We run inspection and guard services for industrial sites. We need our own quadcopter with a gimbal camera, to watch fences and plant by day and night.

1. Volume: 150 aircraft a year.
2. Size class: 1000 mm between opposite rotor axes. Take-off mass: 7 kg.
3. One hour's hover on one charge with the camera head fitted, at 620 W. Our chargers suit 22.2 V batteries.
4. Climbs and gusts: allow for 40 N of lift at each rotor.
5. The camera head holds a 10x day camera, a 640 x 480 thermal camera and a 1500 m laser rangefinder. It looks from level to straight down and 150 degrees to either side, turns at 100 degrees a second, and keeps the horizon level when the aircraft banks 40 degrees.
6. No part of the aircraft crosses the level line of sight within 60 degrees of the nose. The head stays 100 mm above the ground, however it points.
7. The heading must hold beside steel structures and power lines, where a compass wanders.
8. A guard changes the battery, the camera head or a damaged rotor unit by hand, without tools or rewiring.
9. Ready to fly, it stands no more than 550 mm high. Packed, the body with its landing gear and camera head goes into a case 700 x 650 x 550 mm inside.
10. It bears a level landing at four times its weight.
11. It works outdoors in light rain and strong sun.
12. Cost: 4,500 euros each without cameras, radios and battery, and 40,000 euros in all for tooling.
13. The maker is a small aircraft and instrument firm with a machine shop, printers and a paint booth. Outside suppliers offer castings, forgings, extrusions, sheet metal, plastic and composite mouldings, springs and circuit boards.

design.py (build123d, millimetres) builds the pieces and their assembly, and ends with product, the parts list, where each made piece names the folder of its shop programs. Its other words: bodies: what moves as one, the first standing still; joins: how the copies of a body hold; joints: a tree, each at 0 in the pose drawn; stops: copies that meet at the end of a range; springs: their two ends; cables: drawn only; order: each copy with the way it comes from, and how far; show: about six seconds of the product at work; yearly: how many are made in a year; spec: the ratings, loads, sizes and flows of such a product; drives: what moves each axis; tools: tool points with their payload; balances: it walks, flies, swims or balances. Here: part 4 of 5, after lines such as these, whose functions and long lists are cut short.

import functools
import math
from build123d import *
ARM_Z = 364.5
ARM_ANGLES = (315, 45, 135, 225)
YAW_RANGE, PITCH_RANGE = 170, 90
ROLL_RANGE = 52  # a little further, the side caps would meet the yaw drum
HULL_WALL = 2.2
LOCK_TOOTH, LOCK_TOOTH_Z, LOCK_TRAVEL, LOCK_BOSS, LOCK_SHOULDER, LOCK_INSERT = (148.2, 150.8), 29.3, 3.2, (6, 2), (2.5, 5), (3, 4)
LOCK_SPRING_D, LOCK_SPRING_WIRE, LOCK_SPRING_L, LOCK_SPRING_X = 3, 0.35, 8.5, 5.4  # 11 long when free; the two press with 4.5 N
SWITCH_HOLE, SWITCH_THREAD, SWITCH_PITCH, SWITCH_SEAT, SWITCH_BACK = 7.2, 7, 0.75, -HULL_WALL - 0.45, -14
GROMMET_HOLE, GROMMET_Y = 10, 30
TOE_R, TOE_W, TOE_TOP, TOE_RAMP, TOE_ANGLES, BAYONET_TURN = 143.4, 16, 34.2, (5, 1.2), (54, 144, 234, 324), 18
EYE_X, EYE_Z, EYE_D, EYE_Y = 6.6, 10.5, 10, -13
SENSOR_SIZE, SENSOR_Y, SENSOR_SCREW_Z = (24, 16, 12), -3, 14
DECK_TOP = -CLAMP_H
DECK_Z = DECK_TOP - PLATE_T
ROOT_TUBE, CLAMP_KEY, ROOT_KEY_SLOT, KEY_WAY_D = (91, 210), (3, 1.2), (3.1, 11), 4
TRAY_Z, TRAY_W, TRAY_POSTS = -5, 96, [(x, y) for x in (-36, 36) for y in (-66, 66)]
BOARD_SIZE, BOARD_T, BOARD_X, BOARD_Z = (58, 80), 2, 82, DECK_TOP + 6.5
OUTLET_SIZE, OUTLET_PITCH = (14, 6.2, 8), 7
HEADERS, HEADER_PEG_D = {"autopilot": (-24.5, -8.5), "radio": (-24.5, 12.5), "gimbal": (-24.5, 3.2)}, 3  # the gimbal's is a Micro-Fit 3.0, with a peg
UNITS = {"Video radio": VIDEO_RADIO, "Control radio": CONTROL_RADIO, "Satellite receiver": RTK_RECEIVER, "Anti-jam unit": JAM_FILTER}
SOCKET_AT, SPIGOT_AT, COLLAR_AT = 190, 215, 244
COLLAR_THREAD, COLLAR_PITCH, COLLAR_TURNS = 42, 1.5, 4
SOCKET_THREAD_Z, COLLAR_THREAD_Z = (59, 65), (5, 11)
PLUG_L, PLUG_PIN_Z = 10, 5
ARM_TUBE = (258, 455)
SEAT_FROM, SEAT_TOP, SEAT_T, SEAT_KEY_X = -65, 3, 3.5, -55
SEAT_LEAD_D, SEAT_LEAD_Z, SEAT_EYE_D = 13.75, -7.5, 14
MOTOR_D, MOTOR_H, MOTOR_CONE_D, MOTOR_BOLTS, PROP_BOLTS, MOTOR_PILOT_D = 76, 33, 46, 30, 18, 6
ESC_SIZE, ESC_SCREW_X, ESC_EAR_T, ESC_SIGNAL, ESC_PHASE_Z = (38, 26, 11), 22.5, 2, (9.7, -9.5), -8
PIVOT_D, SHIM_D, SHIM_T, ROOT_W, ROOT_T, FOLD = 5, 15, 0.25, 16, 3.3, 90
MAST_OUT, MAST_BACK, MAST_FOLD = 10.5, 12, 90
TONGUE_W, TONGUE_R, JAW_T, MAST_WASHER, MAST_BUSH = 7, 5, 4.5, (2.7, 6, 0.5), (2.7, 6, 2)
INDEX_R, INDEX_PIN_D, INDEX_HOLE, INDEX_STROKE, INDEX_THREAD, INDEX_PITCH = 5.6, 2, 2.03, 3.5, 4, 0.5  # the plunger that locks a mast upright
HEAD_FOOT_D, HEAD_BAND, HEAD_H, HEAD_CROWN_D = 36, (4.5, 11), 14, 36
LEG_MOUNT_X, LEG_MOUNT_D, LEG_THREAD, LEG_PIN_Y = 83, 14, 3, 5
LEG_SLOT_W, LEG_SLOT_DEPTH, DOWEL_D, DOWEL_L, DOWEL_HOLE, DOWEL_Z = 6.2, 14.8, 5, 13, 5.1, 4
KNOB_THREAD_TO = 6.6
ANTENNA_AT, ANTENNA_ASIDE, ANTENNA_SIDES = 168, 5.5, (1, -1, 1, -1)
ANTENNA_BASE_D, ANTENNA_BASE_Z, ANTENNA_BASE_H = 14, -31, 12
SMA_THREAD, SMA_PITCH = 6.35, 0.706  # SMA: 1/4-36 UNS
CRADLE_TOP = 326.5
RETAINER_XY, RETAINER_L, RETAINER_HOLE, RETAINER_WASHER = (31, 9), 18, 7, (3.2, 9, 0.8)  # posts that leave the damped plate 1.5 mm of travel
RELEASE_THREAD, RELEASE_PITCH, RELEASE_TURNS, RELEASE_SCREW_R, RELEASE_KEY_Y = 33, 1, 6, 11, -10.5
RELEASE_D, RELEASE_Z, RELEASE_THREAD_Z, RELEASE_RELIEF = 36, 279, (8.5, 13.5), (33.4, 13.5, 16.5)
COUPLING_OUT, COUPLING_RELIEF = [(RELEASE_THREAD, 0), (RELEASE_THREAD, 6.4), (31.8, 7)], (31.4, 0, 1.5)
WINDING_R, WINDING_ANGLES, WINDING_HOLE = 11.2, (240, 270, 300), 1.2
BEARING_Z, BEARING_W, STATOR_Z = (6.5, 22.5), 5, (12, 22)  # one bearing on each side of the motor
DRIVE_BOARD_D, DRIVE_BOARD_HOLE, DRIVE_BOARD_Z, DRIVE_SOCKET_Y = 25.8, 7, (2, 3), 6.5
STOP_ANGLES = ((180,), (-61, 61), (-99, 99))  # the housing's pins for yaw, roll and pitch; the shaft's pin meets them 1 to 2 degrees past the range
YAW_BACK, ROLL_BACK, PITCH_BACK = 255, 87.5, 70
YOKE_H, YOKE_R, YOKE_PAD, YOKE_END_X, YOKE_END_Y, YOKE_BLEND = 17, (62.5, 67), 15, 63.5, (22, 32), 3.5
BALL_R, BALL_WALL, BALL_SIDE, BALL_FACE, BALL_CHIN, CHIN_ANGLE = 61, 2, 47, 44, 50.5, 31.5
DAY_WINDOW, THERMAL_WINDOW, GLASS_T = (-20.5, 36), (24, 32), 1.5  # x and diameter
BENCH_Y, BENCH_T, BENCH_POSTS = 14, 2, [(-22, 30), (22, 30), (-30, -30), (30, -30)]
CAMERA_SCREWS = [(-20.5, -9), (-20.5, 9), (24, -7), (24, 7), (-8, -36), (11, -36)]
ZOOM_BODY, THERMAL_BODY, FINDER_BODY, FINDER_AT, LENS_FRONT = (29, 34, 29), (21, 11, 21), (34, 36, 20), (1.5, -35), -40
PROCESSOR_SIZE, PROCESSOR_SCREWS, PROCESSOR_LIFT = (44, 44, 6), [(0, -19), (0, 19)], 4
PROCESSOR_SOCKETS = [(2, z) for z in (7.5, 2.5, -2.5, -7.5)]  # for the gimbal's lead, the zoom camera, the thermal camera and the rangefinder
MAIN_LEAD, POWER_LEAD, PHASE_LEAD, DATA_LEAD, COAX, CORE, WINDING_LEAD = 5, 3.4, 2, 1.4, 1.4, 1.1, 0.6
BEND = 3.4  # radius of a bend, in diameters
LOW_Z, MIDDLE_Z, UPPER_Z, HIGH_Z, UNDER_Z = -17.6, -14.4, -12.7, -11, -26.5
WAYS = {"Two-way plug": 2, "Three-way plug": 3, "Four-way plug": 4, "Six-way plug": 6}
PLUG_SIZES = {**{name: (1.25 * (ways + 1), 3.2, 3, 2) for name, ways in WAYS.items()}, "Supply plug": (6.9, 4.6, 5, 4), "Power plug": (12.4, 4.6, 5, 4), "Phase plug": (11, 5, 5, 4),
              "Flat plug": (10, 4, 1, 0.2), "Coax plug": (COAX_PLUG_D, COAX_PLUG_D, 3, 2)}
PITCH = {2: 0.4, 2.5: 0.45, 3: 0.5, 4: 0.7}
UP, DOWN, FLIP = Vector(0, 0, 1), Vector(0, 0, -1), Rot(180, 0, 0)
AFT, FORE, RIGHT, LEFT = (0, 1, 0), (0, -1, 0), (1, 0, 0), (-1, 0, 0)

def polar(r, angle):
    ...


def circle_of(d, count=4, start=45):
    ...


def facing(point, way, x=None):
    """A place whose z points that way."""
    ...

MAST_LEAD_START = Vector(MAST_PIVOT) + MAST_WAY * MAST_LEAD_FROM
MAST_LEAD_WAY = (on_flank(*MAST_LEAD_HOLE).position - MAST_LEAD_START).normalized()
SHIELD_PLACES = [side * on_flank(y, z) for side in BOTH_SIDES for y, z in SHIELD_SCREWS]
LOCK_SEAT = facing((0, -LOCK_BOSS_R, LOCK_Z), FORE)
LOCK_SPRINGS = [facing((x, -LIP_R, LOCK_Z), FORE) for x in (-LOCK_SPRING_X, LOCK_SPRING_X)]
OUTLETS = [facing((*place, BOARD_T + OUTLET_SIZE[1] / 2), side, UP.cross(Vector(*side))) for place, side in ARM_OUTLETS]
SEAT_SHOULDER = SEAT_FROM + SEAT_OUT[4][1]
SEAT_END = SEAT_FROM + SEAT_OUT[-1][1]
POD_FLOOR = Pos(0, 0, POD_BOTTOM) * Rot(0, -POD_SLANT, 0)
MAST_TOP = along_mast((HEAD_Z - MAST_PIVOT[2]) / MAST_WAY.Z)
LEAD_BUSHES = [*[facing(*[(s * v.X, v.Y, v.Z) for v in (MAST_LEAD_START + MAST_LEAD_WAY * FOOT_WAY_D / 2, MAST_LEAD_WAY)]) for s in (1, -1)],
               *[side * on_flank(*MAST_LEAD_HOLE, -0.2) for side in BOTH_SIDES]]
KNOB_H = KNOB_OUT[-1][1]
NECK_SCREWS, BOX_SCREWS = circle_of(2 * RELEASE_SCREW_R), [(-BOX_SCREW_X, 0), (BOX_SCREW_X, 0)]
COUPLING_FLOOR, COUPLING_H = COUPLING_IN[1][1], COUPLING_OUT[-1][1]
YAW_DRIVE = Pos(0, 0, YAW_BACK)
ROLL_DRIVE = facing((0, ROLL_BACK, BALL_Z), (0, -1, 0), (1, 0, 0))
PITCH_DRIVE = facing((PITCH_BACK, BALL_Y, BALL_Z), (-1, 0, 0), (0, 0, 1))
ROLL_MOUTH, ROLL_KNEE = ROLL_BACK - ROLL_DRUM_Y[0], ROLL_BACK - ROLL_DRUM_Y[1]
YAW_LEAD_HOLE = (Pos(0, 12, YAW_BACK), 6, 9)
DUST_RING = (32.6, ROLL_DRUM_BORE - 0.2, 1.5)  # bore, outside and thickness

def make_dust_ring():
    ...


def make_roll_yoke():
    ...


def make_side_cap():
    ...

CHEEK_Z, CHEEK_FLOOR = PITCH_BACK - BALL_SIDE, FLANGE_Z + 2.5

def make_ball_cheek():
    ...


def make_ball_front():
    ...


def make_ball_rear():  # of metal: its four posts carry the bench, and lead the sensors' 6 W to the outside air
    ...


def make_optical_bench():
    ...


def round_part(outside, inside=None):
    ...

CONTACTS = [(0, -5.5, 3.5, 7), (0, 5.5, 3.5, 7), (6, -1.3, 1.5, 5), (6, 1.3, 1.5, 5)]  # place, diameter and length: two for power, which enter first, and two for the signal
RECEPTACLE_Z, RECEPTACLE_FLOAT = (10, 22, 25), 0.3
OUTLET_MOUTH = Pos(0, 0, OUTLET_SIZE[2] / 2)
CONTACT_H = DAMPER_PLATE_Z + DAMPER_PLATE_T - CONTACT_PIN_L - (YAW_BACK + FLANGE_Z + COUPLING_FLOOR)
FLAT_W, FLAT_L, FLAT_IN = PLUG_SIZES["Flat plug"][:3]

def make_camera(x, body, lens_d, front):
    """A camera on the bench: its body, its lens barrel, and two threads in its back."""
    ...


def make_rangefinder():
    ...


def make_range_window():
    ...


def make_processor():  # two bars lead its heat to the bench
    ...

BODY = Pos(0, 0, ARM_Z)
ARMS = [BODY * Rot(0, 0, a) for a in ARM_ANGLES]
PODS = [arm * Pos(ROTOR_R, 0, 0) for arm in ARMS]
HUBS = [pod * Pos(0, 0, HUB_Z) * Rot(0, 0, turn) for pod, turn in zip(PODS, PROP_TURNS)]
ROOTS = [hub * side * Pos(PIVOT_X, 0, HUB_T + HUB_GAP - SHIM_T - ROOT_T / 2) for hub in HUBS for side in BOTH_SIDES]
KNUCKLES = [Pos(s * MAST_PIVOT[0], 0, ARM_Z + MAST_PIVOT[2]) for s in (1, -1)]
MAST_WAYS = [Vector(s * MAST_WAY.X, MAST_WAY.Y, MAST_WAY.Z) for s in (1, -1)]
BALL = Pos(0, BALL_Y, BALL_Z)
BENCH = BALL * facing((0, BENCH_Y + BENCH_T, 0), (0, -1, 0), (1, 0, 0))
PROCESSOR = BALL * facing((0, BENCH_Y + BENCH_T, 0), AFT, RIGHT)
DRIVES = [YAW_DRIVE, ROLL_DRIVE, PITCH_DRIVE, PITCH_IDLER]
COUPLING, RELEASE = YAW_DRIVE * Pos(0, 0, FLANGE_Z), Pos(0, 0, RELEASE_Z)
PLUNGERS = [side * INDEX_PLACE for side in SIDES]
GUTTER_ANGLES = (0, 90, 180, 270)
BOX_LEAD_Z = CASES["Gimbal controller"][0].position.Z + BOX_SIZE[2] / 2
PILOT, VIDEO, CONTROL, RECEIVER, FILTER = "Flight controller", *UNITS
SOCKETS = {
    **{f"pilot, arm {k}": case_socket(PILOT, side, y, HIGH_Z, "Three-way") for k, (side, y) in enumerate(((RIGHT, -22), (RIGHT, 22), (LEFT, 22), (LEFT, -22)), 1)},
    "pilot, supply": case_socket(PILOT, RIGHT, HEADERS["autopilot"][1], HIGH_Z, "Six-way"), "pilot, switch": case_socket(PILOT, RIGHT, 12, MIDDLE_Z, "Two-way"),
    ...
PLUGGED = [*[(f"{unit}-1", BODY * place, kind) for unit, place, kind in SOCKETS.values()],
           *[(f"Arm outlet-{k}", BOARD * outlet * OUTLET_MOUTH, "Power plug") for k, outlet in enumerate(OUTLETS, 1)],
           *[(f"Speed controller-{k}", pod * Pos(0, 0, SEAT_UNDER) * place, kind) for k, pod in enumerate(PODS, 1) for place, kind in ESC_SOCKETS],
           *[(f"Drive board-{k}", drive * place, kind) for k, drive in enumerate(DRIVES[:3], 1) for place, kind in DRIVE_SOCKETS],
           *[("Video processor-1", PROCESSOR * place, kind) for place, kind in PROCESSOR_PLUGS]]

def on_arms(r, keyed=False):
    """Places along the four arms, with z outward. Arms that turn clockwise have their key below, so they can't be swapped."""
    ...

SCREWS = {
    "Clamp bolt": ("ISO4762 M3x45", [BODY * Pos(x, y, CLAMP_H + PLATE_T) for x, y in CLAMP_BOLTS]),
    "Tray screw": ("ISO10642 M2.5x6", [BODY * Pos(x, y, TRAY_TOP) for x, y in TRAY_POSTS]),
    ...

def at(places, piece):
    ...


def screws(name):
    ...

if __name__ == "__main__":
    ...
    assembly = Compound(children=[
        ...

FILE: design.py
        ROLL_DRIVE * Pos(0, 0, ROLL_MOUTH - DUST_RING[2]) * make_dust_ring(),  # Dust ring-1
        BALL * make_roll_yoke(),  # Roll yoke-1
        *screws("Yoke screw"),  # Yoke screw
        *at(DRIVES[2:], make_side_cap()),  # Side cap
        *screws("Tab screw"),  # Tab screw
        *at(DRIVES[2:], make_ball_cheek()),  # Ball cheek
        *screws("Cheek screw"),  # Cheek screw
        *screws("Rear cheek screw"),  # Rear cheek screw
        BALL * make_ball_front(),  # Ball front-1
        BALL * make_ball_rear(),  # Ball rear-1
        *screws("Ball screw"),  # Ball screw
        BALL * facing((DAY_WINDOW[0], GLASS_T + 0.2 - BALL_FACE, 0), (0, -1, 0)) * round_part([(DAY_WINDOW[1], 0), (DAY_WINDOW[1], GLASS_T)]),  # Day window-1
        BALL * facing((THERMAL_WINDOW[0], GLASS_T + 0.2 - BALL_FACE, 0), (0, -1, 0)) * round_part([(THERMAL_WINDOW[1], 0), (THERMAL_WINDOW[1], GLASS_T)]),  # Thermal window-1
        BALL * make_range_window(),  # Range window-1
        BENCH * make_optical_bench(),  # Optical bench-1
        *screws("Bench screw"),  # Bench screw
        BALL * make_camera(DAY_WINDOW[0], ZOOM_BODY, 29, LENS_FRONT),  # Zoom camera-1
        BALL * make_camera(THERMAL_WINDOW[0], THERMAL_BODY, 26, LENS_FRONT),  # Thermal camera-1
        BALL * make_rangefinder(),  # Rangefinder-1
        *screws("Camera screw"),  # Camera screw
        PROCESSOR * make_processor(),  # Video processor-1
        *screws("Processor screw"),  # Processor screw
    ])


# ---------------------------------------------------------------- product

SKIN, ANODISED, STEEL, RUBBER = "#38383a paint", "#2c2c2e anodised", "blackened steel", "black rubber"
ALLOY, STRONG, SHEET = "aluminium 6061-T6", "aluminium 7075-T6", "aluminium 5052-H32"


def made(material, finish, *names):
    return {name: {"folder": name.lower().replace(" ", "_"), "material": material, "finish": finish} for name in names}


def bought(name, grams, finish, material, **more):
    return {"bought": name, "grams": grams, "finish": finish, "material": material, **more}


def thread(d, pitch, start, end, male=False):
    return {"male": male, "d": d, "pitch": pitch, "from": list(start), "to": list(end)}


def threads_in(points, d, z0, z1):
    return [thread(d, PITCH[d], (x, y, z0), (x, y, z1)) for x, y in points]


def camera_threads(points):
    return [thread(2, PITCH[2], (x, BENCH_Y, z), (x, BENCH_Y - 4, z)) for x, z in points]


def each(name, *numbers):
    return [f"{name}-{n}" for n in numbers]


def of(name, k, count):
    """The copies that belong to the k-th of several like assemblies, counted from 1."""
    return each(name, *range((k - 1) * count + 1, k * count + 1))


def way(place):
    return (place * Pos(0, 0, 1)).position - place.position


def put(copies, side=None, travel=30, **more):
    step = {"put": [copies] if isinstance(copies, str) else copies, **more}
    return step if side is None else {**step, "from": list(side), "travel": travel}


def drive_in(name, first=1, last=None):
    """The steps that drive screws in along their axes; those that point one way share a step."""
    standard, places = SCREWS[name]
    ways = {}
    for n in range(first, (last or len(places)) + 1):
        ways.setdefault(tuple(round(v, 4) + 0 for v in way(places[n - 1])), []).append(f"{name}-{n}")
    return [put(copies, side, float(standard.split("x")[1]) + 1) for side, copies in ways.items()]


def drive_in_set(name, k, count):
    return drive_in(name, (k - 1) * count + 1, k * count)


def plugs_of(*hosts):
    return [plug for plug, (host, _, _) in PLUGS.items() if host in hosts]


def plug_in(*hosts, by=lambda out: []):
    """The steps that push these copies' plugs in; by gives the way to a socket that isn't in the open, from the way that it faces."""
    steps = []
    for plug in plugs_of(*hosts):
        _, place, kind = PLUGS[plug]
        out, travel = way(place), PLUG_SIZES[kind][2] + 0.5
        steps.append(put(plug, path=[list(move) for move in (out * travel, *by(out))]) if by(out) else put(plug, out, travel))
    return steps


def group(name, *steps):
    return {"group": name, "steps": list(steps)}


MOTOR = "brushless outrunner motor 7008, 170 rpm/V, 22.2 V 30 A, with two ball bearings"
TORQUE_MOTOR = "frameless torque motor 25 x 10, 0.12 N m/A, 24 V 0.5 A, 1.25 A peak"
ARM_CONNECTOR = "floating blind-mate connector, 2 x 40 A and 2 signal pins"
BLADE = "carbon folding propeller blade 26 in, {}, with steel root bush, matched to 0.05 g and balanced in pairs, rated to 5000 rpm"
PLUNGER = "miniature spring index plunger M4 x 0.5, pin 2, with pull knob"
DOWEL_PIN = "hardened dowel pin ISO 8734, 2 m6 x 8"
SMA_INSIDE = [thread(SMA_THREAD, SMA_PITCH, (0, 0, 0), (0, 0, -5.5))]

pieces = {
    **made("PA6", SKIN, "Hull"), **made("ASA", SKIN, "Dome", "Gutter"), **made("ASA", "black plastic", "Dome rim"), **made("foam", RUBBER, "Dome gasket", "Turret seal"),
    # The resin is a tough grade that bears 100 C, painted against the sun
    **made("resin", SKIN, "Pod", "Pod cover", "Turret", "Dome lock", "Right head mount", "Left head mount", "Head base", "Head cap"),
    **made("resin", "#2a2a2c paint", "Ball front", "Ball cheek", "Side cap"), **made("aluminium A356", "#2a2a2c paint", "Yaw arm", "Ball rear"), **made("aluminium A356", SKIN, "Mast bracket"),
    **made("ABS", "black plastic", "Dust ring"), **made("FR4", "green plastic", "Power board"),
    **made(ALLOY, SKIN, "Arm tube", "Mast rod", "Skid", "Skid sleeve"), **made(STRONG, SKIN, "Leg bow"), **made(STRONG, "aluminium", "Drive housing", "End shield", "Drive shaft"),
    **made(ALLOY, ANODISED, "Arm socket", "Arm spigot", "Right mast foot", "Left mast foot"), **made(STRONG, ANODISED, "Leg mount", "Thumb screw"),
    **made(ALLOY, ANODISED, "Arm collar", "Lower hub", "Upper hub", "Tee clamp", "Antenna base", "Roll yoke", "Damper plate", "Deck", "Frame ring", "Root tube", "Optical bench"),
    **made(ALLOY, "#66666a anodised", "Gimbal neck", "Release ring", "Gimbal coupling"), **made(SHEET, ANODISED, "Gimbal cradle", "Battery tray"),
    **made(ALLOY, "aluminium", "Motor seat", "Tube clamp", "Keyed clamp"),
    **{f"{hand} blade": bought(BLADE.format(hand.lower()), 28, "#3a3a3c plastic", "carbon fibre") for hand in ("Anticlockwise", "Clockwise")},
    **{name: {"bought": standard, "finish": "stainless steel" if name == "Bracket screw" else STEEL} for name, (standard, _) in SCREWS.items()},
    "Bracket insert": bought("flanged, knurled brass insert M3", 0.5, "brass", "brass", threads=threads_in([(0, 0)], 3, -0.1, -HULL_WALL - 1.75)),
    "Lock insert": {"bought": "INSERT M2x4"}, "Clinch nut": {"bought": "CLINCH M3"}, "Unit nut": {"bought": "CLINCH M2.5"},
    "Tray standoff": {"bought": f"STANDOFF M2.5x{TRAY_Z - DECK_Z:g}"}, "Board standoff": {"bought": f"STANDOFF M3x{BOARD_Z - DECK_Z:g}"},
    "Cradle standoff": {"bought": f"STANDOFF M3x{ARM_Z + DECK_TOP - CRADLE_TOP:g}"},
    "Retainer post": {"bought": f"STANDOFF M3x{RETAINER_L}"}, "Retainer washer": bought("large washer ISO 7093 M3, 3.2 x 9 x 0.8", 0.35, STEEL, "steel"),
    "Lock screw": bought("stainless shoulder screw 2.5 x 5, M2 with locking patch, hex socket 1.5", 0.4, STEEL, "stainless steel", threads=[thread(2, PITCH[2], (0, 0, 0), (0, 0, -3.5), True)]),
    "Lock spring": bought("stainless compression spring 3 x 0.35, 11 long when free, 10 coils, 0.9 N/mm", 0.06, "stainless steel", "stainless spring steel 301"),
    "Plunger body": bought(PLUNGER, 0.9, STEEL, "stainless steel", threads=[thread(INDEX_THREAD, INDEX_PITCH, (0, 0, 0), (0, 0, -JAW_T), True)]),
    "Plunger pin": bought(PLUNGER, 0.9, STEEL, "stainless steel"),
    "Mast spring": {"bought": "DIN137 M2.5", "finish": STEEL},
    "Preload spring": bought("bearing wave spring 10.2 x 12.8 x 0.2, 0.9 high, 60 N/mm", 0.1, STEEL, "spring steel", flexible=True),
    "Tee nut": {"bought": "ISO10511 M2.5", "finish": STEEL},
    "Cross dowel": bought("cross dowel M3, 5 x 13", 1.7, STEEL, "steel", threads=threads_in([(0, 0)], LEG_THREAD, -DOWEL_D / 2, DOWEL_D / 2)),
    "Mast washer": {"bought": "NYLON M2.5", "finish": "black plastic"}, "Mast bush": bought("nylon spacer 2.7 x 6 x 2", 0.1, "black plastic", "PA6"),
    "Stop pin": bought(DOWEL_PIN, 0.2, "steel", "steel"), "Key pin": bought(DOWEL_PIN, 0.2, "steel", "steel"),
    "Arm seal": {"bought": "ORING 32x1.5"}, "Collar ring": {"bought": "ORING 39x1.5"}, "Stub seal": {"bought": "ORING 36x1.5"}, "Neck ring": {"bought": "ORING 24x1.5"},
    "Arming switch": bought("panel push switch 12 V 1 A, bush M7 x 0.75", 3, "black plastic", "PA6", threads=[thread(SWITCH_THREAD, SWITCH_PITCH, (0, 0, SWITCH_SEAT), (0, 0, 3), True)]),
    "Switch nut": bought("panel nut M7 x 0.75", 0.7, STEEL, "steel", threads=[thread(SWITCH_THREAD, SWITCH_PITCH, (0, 0, 0), (0, 0, 2))]),
    "Grommet": bought("split rubber grommet for a 10 mm hole", 0.4, RUBBER, "rubber"),
    "Lead bush": bought("silicone cable bush 4 x 5 x 3", 0.1, RUBBER, "silicone"),
    "Skid plug": bought("rubber end plug for 10 x 1 tube", 0.6, RUBBER, "rubber"),
    "Damper": bought("silicone gimbal damping ball, 14 mm, 250 g", 1.6, RUBBER, "silicone"),
    "Gel pad": bought("self-adhesive damping gel pad 8 x 3", 0.2, "blue rubber", "silicone"),
    "Cushion strip": bought("self-adhesive anti-slip foam rubber tape 14 x 2", 1.5, RUBBER, "rubber"),
    "Battery strap": bought("hook-and-loop battery strap, 20 mm webbing", 8, "red rubber", "fabric"),
    "Blade washer": bought("PTFE washer 5.2 x 15 x 0.25", 0.1, "black plastic", "PTFE"),
    "Blade spring": bought("curved wave spring 5.3 x 14 x 0.3, 1.05 high, 70 N/mm", 0.3, STEEL, "spring steel", flexible=True),
    "Blade pivot": bought("low-head shoulder screw 5 x 8, M4 with locking patch, hex socket 2.5", 2.2, STEEL, "steel", threads=[thread(4, PITCH[4], (0, 0, -8), (0, 0, -12), True)]),
    "Circlip": bought("circlip DIN 471 10 x 1", 0.3, STEEL, "spring steel", flexible=True),
    "Bearing outer ring": {"bought": "BEARING 6800"}, "Bearing inner ring": {"bought": "BEARING 6800"},
    "Torque stator": bought(TORQUE_MOTOR, 14, "copper", "steel"), "Torque rotor": bought(TORQUE_MOTOR, 6, "steel", "steel"),
    "Encoder magnet": bought("encoder ring magnet 14 x 10 x 1.5", 0.8, "steel", "steel"),
    "Drive board": bought("round gimbal driver board 12 to 28 V, 1.5 A, with magnetic encoder, CAN and two flat sockets", 3, "green plastic", "FR4"),
    "Motor stator": bought(MOTOR, 120, "copper", "aluminium", threads=threads_in(circle_of(MOTOR_BOLTS), 3, 0, 5)),
    "Motor rotor": bought(MOTOR, 80, ANODISED, "aluminium", threads=threads_in(circle_of(PROP_BOLTS), 3, MOTOR_H, MOTOR_H - 7)),
    "Speed controller": bought("potted sensorless speed controller 6S 40 A", 26, "blue paint", "aluminium"),
    "Arm receptacle": bought("socket half of a " + ARM_CONNECTOR, 8, "yellow plastic", "PA6"), "Arm plug": bought("plug half of a " + ARM_CONNECTOR, 8, "yellow plastic", "PA6"),
    "Battery": bought("lithium-ion battery 6S 22.2 V 31.5 Ah, with protection board, 150 A fuse and thermistor", 2700, "#4a5a78 plastic", "PVC"),
    "Main socket": bought("XT90 socket 90 A, 120 A peak", 7, "yellow plastic", "PA6"), "Battery plug": bought("XT90-S anti-spark plug 90 A, 120 A peak", 8, "yellow plastic", "PA6"),
    "Arm outlet": bought("keyed board socket, 2 x 40 A", 2, "yellow plastic", "PA6"), "Power plug": bought("keyed, latching power plug, 2 x 40 A", 1.5, "yellow plastic", "PA6"),
    "Phase plug": bought("keyed, latching motor plug, 3 x 40 A", 1.5, "yellow plastic", "PA6"), "Supply plug": bought("Micro-Fit 3.0 latching crimp plug, 2 x 8 A", 0.4, "black plastic", "PA6"),
    **{name: bought(f"JST GH latching crimp plug, {ways} ways at 1.25 mm, 1 A a pin", 0.1, "white plastic", "PA6") for name, ways in WAYS.items()},
    "Flat plug": bought("keyed low-profile plug, 10 ways at 0.8 mm, 2.5 A a pin", 0.1, "black plastic", "PA6"),
    "Dome socket": bought("contact block with 4 gold pads and a socket", 2, "black plastic", "PA6"),
    "Dome contact": bought("contact block with 4 spring pins, 1 A, 1.4 mm stroke, and a socket", 2, "black plastic", "PA6"),
    "Coax plug": bought("MMCX crimp plug", 0.3, "brass", "brass"),
    "Flight controller": bought("flight controller 5 V 2 W with two inertial sensors and barometer", 35, "orange plastic", "ABS"),
    "Video radio": bought("video and data radio 12 V 6 W", 55, "aluminium", "aluminium"),
    "Control radio": bought("diversity control receiver 5 V 1 W", 22, "black plastic", "ABS"),
    "Satellite receiver": bought("two-antenna RTK satellite receiver 5 V 1 W", 25, "aluminium", "aluminium"),
    "Anti-jam unit": bought("satellite anti-jamming filter 5 V 1 W", 28, "aluminium", "aluminium"),
    "Satellite antenna": bought("satellite patch antenna with compass, 5 V 0.3 W", 20, "green plastic", "FR4"),
    "Head lamp": bought("green status LED with lens, 5 V 20 mA", 0.3, "#35e04a plastic", "PC"),
    "Antenna jack": bought("SMA bulkhead jack 1/4-36", 3, "chrome", "brass", threads=[thread(SMA_THREAD, SMA_PITCH, (0, 0, a), (0, 0, b), True) for a, b in ((0, 5), (-3, -8))]),
    "Control antenna": bought("stub antenna 2.4 GHz, SMA", 4, "black plastic", "TPE", threads=SMA_INSIDE),
    "Video antenna": bought("rod antenna 1.4 GHz, SMA", 15, "black plastic", "ABS", threads=SMA_INSIDE),
    "Turret sensor": bought("laser range sensor 5 V 0.4 W", 5, "black plastic", "ABS",
                            threads=[thread(2, PITCH[2], (s * SENSOR_SIZE[0] / 2, 0, SENSOR_SCREW_Z - EYE_Z), (s * (SENSOR_SIZE[0] / 2 - 4.5), 0, SENSOR_SCREW_Z - EYE_Z)) for s in (-1, 1)]),
    "Turret window": bought("coated glass window 10 x 1", 0.2, "#f4f4cf plastic", "glass"),
    "Day window": bought("coated glass window 36 x 1.5", 3.8, "#f5f6e4 plastic", "glass"),
    "Thermal window": bought("germanium window 32 x 1.5", 6.4, "#d8f4ea plastic", "glass"),
    "Range window": bought("coated glass window for 905 nm, 1.5 thick", 3, "#eef5e0 plastic", "glass"),
    "Gimbal controller": bought("gimbal controller 12 to 28 V, 1 W, with ten contact pads in its base", 18, "#555558 paint", "aluminium", threads=threads_in(BOX_SCREWS, 2.5, 0, 5)),
    "Release contact": bought("spring-pin connector with lead, 10 pins at 2 mm, 3 A a pin, 1.4 mm stroke", 3, "black plastic", "PA6"),
    "Zoom camera": bought("zoom camera module 1080p, 10 x, 12 V 2 W", 75, "black plastic", "aluminium", threads=camera_threads(CAMERA_SCREWS[:2])),
    "Thermal camera": bought("thermal camera core 640 x 480, 19 mm lens, 5 V 1 W", 42, "aluminium", "aluminium", threads=camera_threads(CAMERA_SCREWS[2:4])),
    "Rangefinder": bought("laser rangefinder 905 nm, 1500 m, 5 V 1 W", 28, "black plastic", "aluminium", threads=camera_threads(CAMERA_SCREWS[4:])),
    "Video processor": bought("video processor with inertial sensor, Ethernet and 12 V and 5 V for the sensors, 12 to 28 V, 2 W", 24, "green plastic", "FR4"),
}
pieces["Arm socket"]["threads"] = [thread(COLLAR_THREAD, COLLAR_PITCH, *((0, 0, z) for z in SOCKET_THREAD_Z), True)]
pieces["Arm collar"]["threads"] = [thread(COLLAR_THREAD, COLLAR_PITCH, *((0, 0, z) for z in COLLAR_THREAD_Z))]
pieces["Thumb screw"]["threads"] = [thread(LEG_THREAD, PITCH[LEG_THREAD], (0, 0, KNOB_H), (0, 0, KNOB_THREAD_TO), True)]
pieces["Release ring"]["threads"] = [thread(RELEASE_THREAD, RELEASE_PITCH, *((0, 0, z) for z in RELEASE_THREAD_Z))]
pieces["Gimbal coupling"]["threads"] = [thread(RELEASE_THREAD, RELEASE_PITCH, (0, 0, COUPLING_RELIEF[2]), (0, 0, COUPLING_H), True)]

FOUR, TWO = (1, 2, 3, 4), (1, 2)
BLADES = [f"{hand} blade-{n}" for pair in ((1, 2), (3, 4)) for hand in ("Anticlockwise", "Clockwise") for n in pair]
HANDS = {1: "Right", 2: "Left"}
FROM_BELOW = of("Clinch nut", 1, 16) + of("Unit nut", 1, 8) + of("Board standoff", 1, 4) + of("Tray standoff", 1, 4)  # clinched into the deck
PLUGS = {f"{name}-{n}": seat for name in PLUG_SIZES for n, seat in enumerate([seat for seat in PLUGGED if seat[2] == name], 1)}
OUTWARD = {k: Vector(*polar(1, a)) for k, a in zip(FOUR, ARM_ANGLES)}


def housing_pins(k):
    first = 4 + sum(map(len, STOP_ANGLES[:k - 1]))
    return each("Stop pin", *range(first, first + len(STOP_ANGLES[k - 1])))


def housing_side(k):
    motor = [f"Torque stator-{k}", f"Drive board-{k}", *plugs_of(f"Drive board-{k}"), *housing_pins(k)] if k < 4 else []
    return [f"Drive housing-{k}", f"End shield-{k}", *of("Bearing outer ring", k, 2), *motor]


def shaft_side(k):
    motor = [f"Torque rotor-{k}", f"Encoder magnet-{k}", f"Stop pin-{k}"] if k < 4 else []
    return [f"Drive shaft-{k}", *of("Bearing inner ring", k, 2), f"Preload spring-{k}", f"Circlip-{k}", *motor]


bodies = {
    "frame": ["Hull-1"],
    **{f"rotor {k}": [f"Motor rotor-{k}", f"Lower hub-{k}", f"Upper hub-{k}", *of("Hub screw", k, 4), *of("Blade washer", k, 2), *of("Blade spring", k, 2), *of("Blade pivot", k, 2)] for k in FOUR},
    **{f"blade {n}": [blade] for n, blade in enumerate(BLADES, 1)},
    **{f"collar {k}": [f"Arm collar-{k}"] for k in FOUR},
    **{f"plunger {k}": [f"Plunger pin-{k}"] for k in TWO}, "dome lock": ["Dome lock-1"], "release ring": ["Release ring-1"],
    **{f"mast {k}": [f"{HANDS[k]} mast foot-1", f"Lead bush-{k}", f"Mast rod-{k}", f"{HANDS[k]} head mount-1", f"Head base-{k}", f"Head cap-{k}", f"Satellite antenna-{k}", *of("Head screw", k, 2), *of("Head lamp", k, 2)] for k in TWO},
    "yaw arm": ["Yaw arm-1", "Dust ring-1", *housing_side(1), *housing_side(2), *of("Housing screw", 1, 8)],
    "yoke": ["Roll yoke-1", *shaft_side(2), *housing_side(3), *housing_side(4), *of("Side cap", 1, 2), *of("Housing screw", 2, 8), *of("Yoke screw", 1, 4), *of("Tab screw", 1, 4)],
    "ball": ["Ball front-1", "Ball rear-1", *shaft_side(3), *shaft_side(4), *of("Ball cheek", 1, 2), *each("Flange screw", *range(5, 13)), *of("Cheek screw", 1, 6), *of("Rear cheek screw", 1, 6),
             *of("Ball screw", 1, 4), *plugs_of("Video processor-1"),
             "Day window-1", "Thermal window-1", "Range window-1", "Optical bench-1", "Zoom camera-1", "Thermal camera-1", "Rangefinder-1", "Video processor-1",
             *of("Bench screw", 1, 4), *of("Camera screw", 1, 6), *of("Processor screw", 1, 2)],
}

joins = [
    *[[insert, "Hull-1", "press"] for insert in of("Bracket insert", 1, 6)], ["Grommet-1", "Hull-1", "snap"],
    *[[fixing, "Deck-1", "press"] for fixing in FROM_BELOW + of("Cradle standoff", 1, 4)],
    *[[post, "Gimbal cradle-1", "press"] for post in of("Retainer post", 1, 4)], *[[gutter, "Hull-1", "glue"] for gutter in of("Gutter", 1, 4)],
    ["Dome socket-1", "Frame ring-1", "glue"], ["Dome contact-1", "Dome rim-1", "glue"], *[[strip, "Battery tray-1", "glue"] for strip in of("Cushion strip", 1, 2)],
    *[[pad, other, "glue"] for pad in of("Gel pad", 1, 4) for other in ("Deck-1", "Flight controller-1")],
    *[[strap, other, "tie"] for strap in of("Battery strap", 1, 2) for other in ("Battery-1", "Battery tray-1")],
    *[[socket, "Power board-1", "solder"] for socket in ("Main socket-1", *of("Arm outlet", 1, 4))], ["Battery plug-1", "Main socket-1", "press"],
    *[[plug, host, "press"] for plug, (host, _, _) in PLUGS.items()],
    *[[f"Key pin-{k + n}", f"{piece}-{k}", "press"] for k in FOUR for n, piece in ((0, "Arm spigot"), (4, "Leg mount"))], ["Key pin-9", "Gimbal coupling-1", "press"],
    *[[f"{clamp}-{k}", f"Root tube-{k}", "clamp"] for k in FOUR for clamp in ("Keyed clamp", "Tube clamp")],
    *[[f"{a}-{k}", f"{b}-{k}", "glue"] for k in FOUR for a, b in (("Root tube", "Arm socket"), ("Clock screw", "Arm socket"), ("Arm plug", "Arm spigot"), ("Arm spigot", "Arm tube"), ("Motor seat", "Arm tube"), ("Pod", "Arm tube"))],
    *[[f"Key screw-{k + n}", f"{piece}-{k}", "glue"] for k in FOUR for n, piece in ((0, "Arm socket"), (4, "Motor seat"))],
    *[[base, "Hull-1", "glue"] for base in of("Antenna base", 1, 4)],
    *[[a, b, "glue"] for k in TWO for a, b in ((f"Mast rod-{k}", f"{HANDS[k]} mast foot-1"), (f"Mast rod-{k}", f"{HANDS[k]} head mount-1"), (f"Head base-{k}", f"{HANDS[k]} head mount-1"),
                                               (f"Head cap-{k}", f"Head base-{k}"), (f"Satellite antenna-{k}", f"Head base-{k}"),
                                               (f"Head lamp-{2 * k - 1}", f"Head base-{k}"), (f"Head lamp-{2 * k}", f"Head base-{k}"), (f"Skid sleeve-{k}", f"Skid-{k}"), (f"Turret window-{k}", "Turret-1"))],
    *[[f"Lead bush-{k + n}", seat, "glue"] for k in TWO for n, seat in ((0, f"{HANDS[k]} mast foot-1"), (2, f"Mast bracket-{k}"))],
    *[[f"Head lamp-{n}", f"Satellite antenna-{(n + 1) // 2}", "solder"] for n in FOUR], *[[f"Skid plug-{n}", f"Skid-{(n + 1) // 2}", "press"] for n in FOUR],
    ["Dome rim-1", "Dome-1", "glue"], ["Dome gasket-1", "Dome rim-1", "glue"], ["Lock insert-1", "Dome rim-1", "press"],
    *[[damper, plate, "snap"] for damper in of("Damper", 1, 4) for plate in ("Gimbal cradle-1", "Damper plate-1")],
    # The thin bearings slide onto their seats, and retaining compound sets them while the wave spring takes out their play.
    *[[f"Bearing inner ring-{n}", f"Drive shaft-{k}", "glue"] for k in FOUR for n in (2 * k - 1, 2 * k)],
    *[[a, f"{b}-{k}", "glue"] for k in FOUR for a, b in ((f"Bearing outer ring-{2 * k - 1}", "End shield"), (f"Bearing outer ring-{2 * k}", "Drive housing"), (f"End shield-{k}", "Drive housing"))],
    *[[f"{a}-{k}", f"Drive {b}-{k}", "glue"] for k in (1, 2, 3) for a, b in (("Torque stator", "housing"), ("Torque rotor", "shaft"), ("Encoder magnet", "shaft"))],
    *[[f"Stop pin-{k}", f"Drive shaft-{k}", "press"] for k in (1, 2, 3)], *[[pin, f"Drive housing-{k}", "press"] for k in (1, 2, 3) for pin in housing_pins(k)],
    *[[f"Circlip-{k}", f"Drive shaft-{k}", "snap"] for k in FOUR], ["Dust ring-1", "Yaw arm-1", "glue"], ["Release contact-1", "Gimbal coupling-1", "glue"],
    *[[window, "Ball front-1", "glue"] for window in ("Day window-1", "Thermal window-1", "Range window-1")],
]


def hinge(name, on, moves, place, axis, **more):
    return {"name": name, "type": "hinge", "on": on, "moves": moves, "at": list(place.position), "axis": list(axis), **more}

joints = [
    *[hinge(f"rotor {k}", "frame", f"rotor {k}", hub, UP if k % 2 else DOWN) for k, hub in zip(FOUR, HUBS)],
    hinge("yaw", "frame", "yaw arm", YAW_DRIVE, UP, range=[-YAW_RANGE, YAW_RANGE]),
    hinge("roll", "yaw arm", "yoke", ROLL_DRIVE, AFT, range=[-ROLL_RANGE, ROLL_RANGE]),
    hinge("pitch", "yoke", "ball", BALL, RIGHT, range=[-PITCH_RANGE, PITCH_RANGE]),
    *[hinge(f"blade {n}", f"rotor {(n + 1) // 2}", f"blade {n}", root, UP, range=[-FOLD, FOLD], holds_by=[f"Blade spring-{n}", BLADES[n - 1]]) for n, root in enumerate(ROOTS, 1)],
    *[hinge(f"mast {k}", "frame", f"mast {k}", knuckle, axis, range=[0, MAST_FOLD], after={f"plunger {k}": INDEX_STROKE}, holds_by=[f"Plunger pin-{k}", f"{HANDS[k]} mast foot-1"])
      for k, knuckle, axis in zip(TWO, KNUCKLES, (AFT, FORE))],
    *[{**hinge(f"plunger {k}", "frame", f"plunger {k}", place, way(place), range=[0, INDEX_STROKE], holds_by=[f"Plunger pin-{k}", f"Plunger body-{k}"]), "type": "slide"} for k, place in zip(TWO, PLUNGERS)],
    {**hinge("dome lock", "frame", "dome lock", BODY * LOCK_SEAT, AFT, range=[0, LOCK_TRAVEL]), "type": "slide"},
    {**hinge("release ring", "frame", "release ring", RELEASE, UP, range=[0, 360 * RELEASE_TURNS]), "type": "screw", "pitch": RELEASE_PITCH, "comes_out": True},
    *[{**hinge(f"collar {k}", "frame", f"collar {k}", place, OUTWARD[k], range=[0, 360 * COLLAR_TURNS]), "type": "screw", "pitch": COLLAR_PITCH, "comes_out": True} for k, place in zip(FOUR, on_arms(COLLAR_AT))],
]
stops = [*[{"joint": f"blade {n}", "at": end, "between": [blade, f"Lower hub-{(n + 1) // 2}"]} for n, blade in enumerate(BLADES, 1) for end in (-FOLD, FOLD)],
         *[{"joint": f"mast {k}", "at": end, "between": [f"{HANDS[k]} mast foot-1", f"Mast bracket-{k}"]} for k in TWO for end in (0, MAST_FOLD)],
         *[{"joint": "dome lock", "at": end, "between": ["Dome lock-1", stop]} for end, stop in ((0, "Lock screw-1"), (LOCK_TRAVEL, "Dome rim-1"))]]
springs = [{"copy": f"Lock spring-{n}", "from": ["frame", list((BODY * place).position)], "to": ["dome lock", list((BODY * place * Pos(0, 0, LOCK_SPRING_L)).position)]} for n, place in enumerate(LOCK_SPRINGS, 1)]

drives = [*[{"joint": f"rotor {k}", "by": [f"Motor stator-{k}", f"Motor rotor-{k}"], "rated": 0.8, "peak": 1.5, "speed": 21000, "brake": False} for k in FOUR],
          *[{"joint": joint, "by": [f"Torque stator-{k}", f"Torque rotor-{k}"], "rated": 0.06, "peak": 0.15, "speed": 120, "brake": False} for k, joint in enumerate(("yaw", "roll", "pitch"), 1)]]


def gimbal_drive(k):
    out = way(DRIVES[k - 1])
    rear, front = ([f"Bearing outer ring-{n}", f"Bearing inner ring-{n}"] for n in (2 * k - 1, 2 * k))
    pins = [put(housing_pins(k), out, 6), group(f"shaft {k}", put(f"Drive shaft-{k}"), put(f"Stop pin-{k}", -out, 6))] if k < 4 else []
    motor = [put(f"Torque stator-{k}", -out), put(f"Torque rotor-{k}", -out)] if k < 4 else []
    sensing = [put(f"Encoder magnet-{k}", -out), put(f"Drive board-{k}", -out), *plug_in(f"Drive board-{k}")] if k < 4 else []
    return group(f"drive {k}", put(f"Drive housing-{k}"), put(front, out), *pins, put(f"@shaft {k}" if k < 4 else "Drive shaft-4", out), *motor,
                 put(f"End shield-{k}", -out), put(rear, -out), put(f"Preload spring-{k}", -out), put(f"Circlip-{k}", -out), *sensing)


def cheek(k):
    out = way(DRIVES[k + 1])
    return group(f"cheek {k}", gimbal_drive(k + 2), put(f"@drive {k + 2}"), put(f"Ball cheek-{k}", out, 40), *drive_in_set("Flange screw", k + 1, 4))


def arm(k):
    out, under = OUTWARD[k], -way(PODS[k - 1] * POD_FLOOR)
    return group(f"arm {k}", put(f"Arm spigot-{k}"), put(f"Arm seal-{k}", -out, 40), put(f"Arm plug-{k}", -out), put(f"Key pin-{k}", (DOWN, UP)[1 - k % 2], 10),
                 put(f"Arm tube-{k}", out), put(f"Arm collar-{k}", out, 220),
                 *drive_in_set("Tube screw", k, 4), put(f"Motor seat-{k}", out), *drive_in("Key screw", k + 4, k + 4), put(f"Pod-{k}", out, 140),
                 put([f"Motor stator-{k}", f"Motor rotor-{k}"], UP, 40), *drive_in_set("Motor screw", k, 4), put(f"Speed controller-{k}", DOWN, 45), *drive_in_set("Controller screw", k, 2),
                 *plug_in(f"Speed controller-{k}", by=lambda side: [DOWN * 10, side * -9, DOWN * 40]), put(f"Pod cover-{k}", under), *drive_in_set("Cover screw", k, 3))


def propeller(k):
    return [put(f"Lower hub-{k}", UP), put(of("Blade spring", k, 2), UP), put(BLADES[2 * k - 2:2 * k], UP), put(of("Blade washer", k, 2), UP), put(f"Upper hub-{k}", UP),
            put(of("Blade pivot", k, 2), UP), *drive_in_set("Hub screw", k, 4)]


def mast(k):
    along, out, head_side = MAST_WAYS[k - 1], (RIGHT, LEFT)[k - 1], (FORE, AFT)[k - 1]
    return group(f"mast {k}", put(f"Mast bracket-{k}"), put(f"Lead bush-{k + 2}", -way(LEAD_BUSHES[k + 1]), 6),
                 group(f"foot {k}", put(f"{HANDS[k]} mast foot-1"), put(f"Lead bush-{k}", way(LEAD_BUSHES[k - 1]), 6)), put(f"@foot {k}", out), put(f"Mast washer-{k}", out), put(f"Mast bush-{k}", head_side),
                 put(f"Mast spring-{k}", head_side), *drive_in_set("Mast bolt", k, 1), put([f"Plunger body-{k}", f"Plunger pin-{k}"], way(PLUNGERS[k - 1]), 10),
                 put(f"Mast rod-{k}", along), put(f"{HANDS[k]} head mount-1", along), put(f"Head base-{k}", UP), *drive_in_set("Head screw", k, 2),
                 put(f"Satellite antenna-{k}", UP), put(of("Head lamp", k, 2), UP), put(f"Head cap-{k}", UP))


def root(k):
    out = OUTWARD[k]
    aft = math.copysign(1, out.Y)
    to_hatch = [*[(0, 14 * aft, 0), (4, 0, 0)] * (out.X < 0), UP * 16, (-25, -30 * aft, 0), UP * 70]
    return [group(f"root {k}", put(f"Arm socket-{k}"), put(f"Stub seal-{k}", -out, 52), put(f"Arm receptacle-{k}", out, 60), *drive_in("Key screw", k, k), put(f"Root tube-{k}", -out), *drive_in_set("Clock screw", k, 1)),
            put(f"@root {k}", out, 170), put(f"Collar ring-{k}", out, 12), *plug_in(f"Arm outlet-{k}", by=lambda side: to_hatch)]


def skid(k):
    inward = (LEFT, RIGHT)[k - 1]
    return [group(f"skid {k}", put(f"Skid-{k}"), put(f"Skid sleeve-{k}", AFT, 360), put(f"Tee clamp-{2 * k - 1}", FORE, 220), put(f"Tee clamp-{2 * k}", AFT, 220),
                  put(f"Skid plug-{2 * k - 1}", AFT), put(f"Skid plug-{2 * k}", FORE)),
            put(f"@skid {k}", DOWN, 40), *drive_in_set("Tee bolt", k, 6), put(of("Tee nut", k, 6), inward, 8)]


ELECTRONICS = [f"{unit}-1" for unit in (PILOT, *UNITS)]
order = [
    put("Hull-1"), *[put(f"Gutter-{n}", path=[[0, 0, -9], [*polar(-25, angle), 0], [0, 0, 50]]) for n, angle in enumerate(GUTTER_ANGLES, 1)],
    *[put(f"Bracket insert-{n}", path=[list(way(place) * -40), [0, 0, 70]]) for n, place in enumerate(SHIELD_PLACES, 1)], put("Grommet-1", DOWN), put("Arming switch-1", path=[[0, -45, 0], [0, 0, 60]]), put("Switch nut-1", AFT, 8),
    put(of("Antenna base", 1, 4), DOWN), put(of("Antenna jack", 1, 4), DOWN),
    group("frame", put("Deck-1"), put(FROM_BELOW, DOWN), put(of("Cradle standoff", 1, 4), UP),
          *[step for k in FOUR for step in (group(f"post {k}", put(f"Leg mount-{k}"), put(f"Key pin-{k + 4}", UP)), put(f"@post {k}", DOWN))], *drive_in("Leg mount screw"), put(of("Gel pad", 1, 4), UP),
          put(ELECTRONICS, UP), *drive_in("Unit screw"), *plug_in(*ELECTRONICS),
          group("power board", put("Power board-1"), put(["Main socket-1", *of("Arm outlet", 1, 4)], UP)), put("@power board", UP), *drive_in("Board screw"),
          put("Battery tray-1", UP), *drive_in("Tray screw"), put(of("Cushion strip", 1, 2), UP),
          put(of("Keyed clamp", 1, 4) + of("Tube clamp", 1, 4), UP, 50), put("Frame ring-1", UP, 50), put("Dome socket-1", UP), *plug_in("Dome socket-1"),
          *drive_in("Clamp bolt")),  # left loose here, and tightened once the root tubes are in
    put("@frame", UP, 110), *[step for k in FOUR for step in root(k)],
    put(of("Leg bow", 1, 2), DOWN), put(of("Cross dowel", 1, 2), FORE, 15), put(of("Cross dowel", 2, 2), AFT, 15), put(of("Thumb screw", 1, 4), DOWN), *drive_in("Fork bolt"), *skid(1), *skid(2),
    group("gimbal mount", put("Damper plate-1"), group("neck", put("Gimbal neck-1"), put("Neck ring-1", UP), put("Release ring-1", UP, 40)), put("@neck", DOWN), *drive_in("Neck screw"),
          put("Gimbal controller-1", UP), *drive_in("Box screw"), *plug_in("Gimbal controller-1"), put(of("Damper", 1, 4), DOWN),
          group("cradle", put("Gimbal cradle-1"), put(of("Retainer post", 1, 4), DOWN)), put("@cradle", DOWN, 55), put(of("Retainer washer", 1, 4), UP), *drive_in("Retainer screw")),
    put("@gimbal mount", DOWN), *drive_in("Cradle screw"),
    group("gimbal", put("Yaw arm-1"),
          group("yaw drive", gimbal_drive(1), put("@drive 1"), group("coupling", put("Gimbal coupling-1"), put("Key pin-9", UP)), put("@coupling", UP), *drive_in_set("Flange screw", 1, 4), put("Release contact-1", UP)),
          put("@yaw drive", UP, 40), gimbal_drive(2), put("@drive 2", FORE, 40), *drive_in_set("Housing screw", 1, 8), put("Dust ring-1", FORE), put("Roll yoke-1", FORE), *drive_in("Yoke screw"),
          group("ball", put("Ball rear-1"),
                group("bench", put("Optical bench-1"), put(["Zoom camera-1", "Thermal camera-1", "Rangefinder-1"], FORE), *drive_in("Camera screw"), put("Video processor-1", AFT), *drive_in("Processor screw")),
                put("@bench", FORE, 70), *drive_in("Bench screw"), cheek(1), put("@cheek 1", RIGHT), cheek(2), put("@cheek 2", LEFT), *drive_in("Rear cheek screw"), *plug_in("Video processor-1"),
                group("ball front", put("Ball front-1"), put(["Day window-1", "Thermal window-1", "Range window-1"], FORE)), put("@ball front", FORE, 50), *drive_in("Ball screw"), *drive_in("Cheek screw")),
          put("@ball", FORE, 100), put("Side cap-1", RIGHT), put("Side cap-2", LEFT), *drive_in_set("Housing screw", 2, 8), *drive_in("Tab screw")),
    put("@gimbal", DOWN, 45),
    put(of("Control antenna", 1, 2) + of("Video antenna", 1, 2), DOWN),
    mast(1), put("@mast 1", RIGHT), mast(2), put("@mast 2", LEFT), *drive_in("Bracket screw"),
    *[step for k in FOUR for step in (arm(k), put(f"@arm {k}", OUTWARD[k], 55), *propeller(k))],
    put("Battery-1", UP, 80), put(of("Battery strap", 1, 2), in_place="tied"), put("Battery plug-1", UP),
    group("dome", put("Dome-1"), group("rim", put("Dome rim-1"), put("Lock insert-1", FORE), put("Dome contact-1", DOWN)), put("@rim", DOWN), put("Dome gasket-1", DOWN), put("Turret seal-1", UP),
          group("turret", put("Turret-1"), put(of("Turret window", 1, 2), FORE), put("Turret sensor-1", DOWN), *drive_in("Sensor screw")), put("@turret", UP), *drive_in("Turret screw"), *plug_in("Dome contact-1")),
    put("@dome", UP, 70, turn={"at": [0, 0, ARM_Z], "axis": [0, 0, 1], "angle": BAYONET_TURN}), put(of("Lock spring", 1, 2), FORE), put("Dome lock-1", FORE), put("Lock screw-1", FORE, 12),
]


def route(runs):
    """A cable's corners with their bodies, and the ways between them. A run is a body, a place on it, and corners from that place."""
    corners = [(body, (place * Pos(*point)).position) for body, place, *points in runs for point in points]
    ways = [(b - a).normalized() for (_, a), (_, b) in zip(corners, corners[1:])]
    return zip(corners, ways[:1] + ways, ways + ways[-1:])


def lead(d, colour, *runs):
    """A cable from corner to corner, bent round each."""
    through = []
    for (body, corner), before, after in route(runs):
        back = BEND * d * math.tan(math.radians(before.get_angle(after)) / 2)
        bend = [(corner - before * back, before), (corner + after * back, after)] if back > 0.2 else [(corner, after)]
        through += [[body, list(point), list(heading)] for point, heading in bend]
    return {"d": d, "finish": f"{colour} rubber", "through": through}


def core(colour, aside, *runs, twist=(None, None)):
    """A core that sets out so far aside from a route; twist gives a corner, and which way aside it lies from there on."""
    shift, corners = Vector(*aside), []
    for n, ((body, corner), before, after) in enumerate(route(runs)):
        shift, mitre = Vector(*twist[1]) if n == twist[0] else shift, before + after
        shift = (shift - before * shift.dot(before)).normalized() * Vector(*aside).length
        shift -= before * shift.dot(mitre) / before.dot(mitre)
        corners.append((body, Pos(), corner + shift))
    return lead(CORE, colour, *corners)


def twin(aside, *runs, twist=(None, UP)):
    """A red and a black core side by side, which set out that way apart. The signal wires along them aren't drawn"""
    return [core(colour, Vector(*aside) * side * CORE / 2, *runs, twist=(twist[0], Vector(*twist[1]) * side)) for colour, side in (("red", 1), ("black", -1))]


def inboard(*corners):
    return "frame", BODY, *corners


def round_deck(r, z, start, end):
    steps = math.ceil(abs(end - start) / 12)
    return [(*polar(r, start + (end - start) * n / steps), z) for n in range(steps + 1)]


def on_board(point):
    return BOARD_X + point[0], point[1]


def port(name, out=0, z=None):
    """A corner that far in front of a socket, and at another level if one is given."""
    x, y, level = (SOCKETS[name][1] * Pos(0, 0, out)).position
    return x, y, level if z is None else z


# Runs of the loom
OUTLET_Z, HEADER_Z, OVER_Z = BOARD_Z + BOARD_T + OUTLET_SIZE[1] / 2, BOARD_Z + BOARD_T + 2.5, -8
RECEPTACLE_AT, PLUG_AT = SOCKET_AT + RECEPTACLE_Z[0], SPIGOT_AT + PLUG_L
CONTACT_ASIDE, SIGNAL_ASIDE = CONTACTS[1][1], CONTACTS[2][0]


def arm_leads(k):
    root, pod = ("frame", ARMS[k - 1]), ("frame", PODS[k - 1])
    right, aft = (round(v * math.sqrt(2)) for v in tuple(OUTWARD[k])[:2])
    leads, esc, signal_z = [], ESC_SIZE[0] / 2, SIGNAL_ASIDE * (-1) ** k
    for colour, side in (("red", 1), ("black", -1)):
        contact, pin = side * CONTACT_ASIDE, side * OUTLET_PITCH / 2
        x, y = on_board(tuple((OUTLETS[k - 1] * OUTLET_MOUTH * Pos(pin, 0)).position))
        if right > 0:
            inside, mouth = [(x, y + aft * 10.5, OUTLET_Z)], [(ROOT_TUBE[0] + 2, pin - 5.5 * aft, -4), (ROOT_TUBE[0] + 17, contact, 0)]
        else:
            inside = [(x - 8, y, OUTLET_Z), (x - 21, y, LOW_Z), (-aft * (y + contact * math.sqrt(2)), y, LOW_Z)]
            mouth = [(70, contact, LOW_Z), (ROOT_TUBE[0] - 4, contact, -3), (ROOT_TUBE[0] + 30, contact, 0)]
        leads += [lead(POWER_LEAD, colour, inboard((x, y, OUTLET_Z), *inside), (*root, *mouth, (RECEPTACLE_AT, contact, 0))),
                  lead(POWER_LEAD, colour, (*root, (PLUG_AT, contact, 0), (ARM_TUBE[0], contact, 0)), (*pod, (SEAT_FROM - 20, pin, SEAT_LEAD_Z), (-esc, pin, SEAT_LEAD_Z)))]
    leads += [lead(DATA_LEAD, "white", inboard(port(f"pilot, arm {k}"), port(f"pilot, arm {k}", 6), (33 if right > 0 else -43, aft * 43, HIGH_Z)),
                   (*root, (ROOT_TUBE[0], 0, HIGH_Z), (ROOT_TUBE[0] + 30, 0, signal_z), (RECEPTACLE_AT, 0, signal_z))),
              lead(DATA_LEAD, "white", (*root, (PLUG_AT, 0, signal_z), (ARM_TUBE[0], 0, signal_z)), (*pod, (SEAT_FROM - 20, 0, -12), (SEAT_SHOULDER, 0, -12), (-esc - 10, *ESC_SIGNAL), (-esc, *ESC_SIGNAL)))]
    return leads + [lead(PHASE_LEAD, colour, (*pod, (esc, y, ESC_PHASE_Z), (SEAT_END + 9, y, ESC_PHASE_Z), (SEAT_END + 9, y, SEAT_TOP + 3), (math.sqrt(20 ** 2 - y ** 2), y, SEAT_TOP + 3)))
                    for y, colour in ((-3, "yellow"), (0, "blue"), (3, "black"))]


def antenna_lead(k, r, z):
    (radio, place, _), side, angle = SOCKETS[f"radio, antenna {k}"], ANTENNA_SIDES[k - 1], ARM_ANGLES[k - 1]
    jack = place.position
    sense, aside = math.copysign(1, -jack.Y), side * ANTENNA_ASIDE
    start = 180 + sense * 20 - 0.4 * (jack.Y - UNITS[radio][0][1])
    return lead(COAX, "brown", inboard(jack, (8 - r, jack.Y, jack.Z), *round_deck(r, z, start, angle + side * 2.3 - sense * 3)),
                ("frame", ARMS[k - 1], (r + 9, aside, -18.5), (ANTENNA_AT - 12, aside, -17.8), (ANTENNA_AT, aside, -17.8), (ANTENNA_AT, aside, ANTENNA_BASE_Z + 6)))


def mast_leads(k):
    """The antenna's coax to the filter, and beside it the lead from the compass and the lamps to the flight controller."""
    s = (1, -1)[k - 1]
    mirrored = lambda *points: [(s * x, y, z) for x, y, z in points]
    slack = [MAST_LEAD_START + MAST_LEAD_WAY * 24, (121, -5, 26), (119, -22, 26)]  # is drawn out as the mast folds
    shared = [(f"mast {k}", BODY, *mirrored(MAST_TOP + Vector(0, 0, HEAD_BAND[0] + 1), MAST_TOP, MAST_LEAD_START)), inboard(*mirrored(*slack, *round_deck(141, 21, -14, -78)))]
    jack, socket = f"filter, mast {k}", f"pilot, mast {k}"
    to_pilot = [port(socket, 111, 10), port(socket, 105, OVER_Z), port(socket, 14, OVER_Z), port(socket, 7), port(socket)]
    parting = sum(len(run) - 2 for run in shared) + 1
    return [core("brown", (0, -0.9 * CORE, 0), *shared, inboard(*[Vector(*corner) + (0.9 * CORE, 0, 0) for corner in (port(jack, 62, 10), port(jack, 58), port(jack))]), twist=(parting, LEFT)),
            *twin(RIGHT, *shared, inboard(*to_pilot), twist=(parting, RIGHT))]


def filter_lead(k, out):
    ends = [[port(name), port(name, out), Vector(*port(name, out, OVER_Z)) + Vector(0, side * 10, 0)] for name, side in ((f"filter, out {k}", 1), (f"receiver, in {k}", -1))]
    return lead(COAX, "brown", inboard(*ends[0], *ends[1][::-1]))


def gimbal_leads():
    level, near, far = DRIVE_BOARD_Z[0] - CORE / 2 - 0.05, FLAT_L / 2 - DRIVE_SOCKET_Y, FLAT_L / 2 + DRIVE_SOCKET_Y
    up_shaft, from_notch = [(0, near, level), (0, 0, level)], [(0, 14.2, level), (0, far, level)]
    hole_y = YAW_LEAD_HOLE[0].position.Y + 0.4
    under_strut = [(0, hole_y, 248.4), (0, 23, 243.2), (0, 39, 233.6), (0, 52.5, 221.6), (0, 64.5, 207), (0, 67.5, 204.9)]
    in_yoke = [(*polar(YOKE_R[0] + 1.1, a), 0) for a in range(90, 19, -10)]
    cheek, processor, (x, top) = PITCH_BACK - CHEEK_FLOOR - 1.2, BENCH_Y + BENCH_T + PROCESSOR_LIFT - FLAT_IN, PROCESSOR_SOCKETS[0]
    zoom, thermal, finder = (z for _, z in PROCESSOR_SOCKETS[1:])
    sensors = [(UP, (DAY_WINDOW[0] + ZOOM_BODY[0] / 2, 6, zoom), (x - 2, 6, zoom)), (UP, (THERMAL_WINDOW[0] - THERMAL_BODY[0] / 2, 8, thermal), (x + 2, 8, thermal)),
               (RIGHT, (x, 4, FINDER_AT[1] + FINDER_BODY[2] / 2), (x, 4, finder))]
    # The yaw lead lies in an open spiral, whose slack takes the twist
    spiral = lambda side: [(*polar(side * 1.5, 60 * n), 12 + 3 * n) for n in range(13)]
    yaw = [lead(CORE, colour, ("yaw arm", YAW_DRIVE * Pos(side * CORE / 2, 0), *up_shaft, (0, 0, 7)), ("yaw arm", YAW_DRIVE, *spiral(side)),
                ("frame", COUPLING, (side * CORE / 2, 0, COUPLING_FLOOR + CONTACT_H - 5))) for colour, side in (("red", 1), ("black", -1))]
    return [*yaw,
            *twin(RIGHT, ("yaw arm", YAW_DRIVE, (0, far, level), (0, hole_y, level)), ("yaw arm", Pos(), *under_strut), ("yaw arm", ROLL_DRIVE, (0, 18.2, 6.6), *from_notch)),
            *twin(RIGHT, ("yaw arm", ROLL_DRIVE, *up_shaft), ("yoke", BALL, *in_yoke), ("yoke", PITCH_DRIVE, *from_notch), twist=(2, UP)),
            *twin(UP, ("yoke", PITCH_DRIVE, *up_shaft), ("ball", BALL, (cheek, 0, 0), (cheek, 0, 16), (x, 0, 16), (x, 7, top), (x, processor, top)), twist=(2, AFT)),
            *[cable for aside, socket, corner in sensors for cable in twin(aside, ("ball", BALL, socket, corner, (corner[0], processor, corner[2])))],
            *[lead(WINDING_LEAD, "yellow", (body, drive, *[(*polar(WINDING_R, a), z) for z in (DRIVE_BOARD_Z[0], STATOR_Z[0])])) for body, drive in zip(("yaw arm", "yaw arm", "yoke"), DRIVES) for a in WINDING_ANGLES]]


def from_header(name, *steps):
    x, y = on_board(HEADERS[name])
    return [(x, y, HEADER_Z), *[(along, y, z) for along, z in steps]]


def down_to_gimbal(x, name):
    return [(x, GROMMET_Y, UNDER_Z), (x, GROMMET_Y, BOX_LEAD_Z), port(name, 8), port(name)]
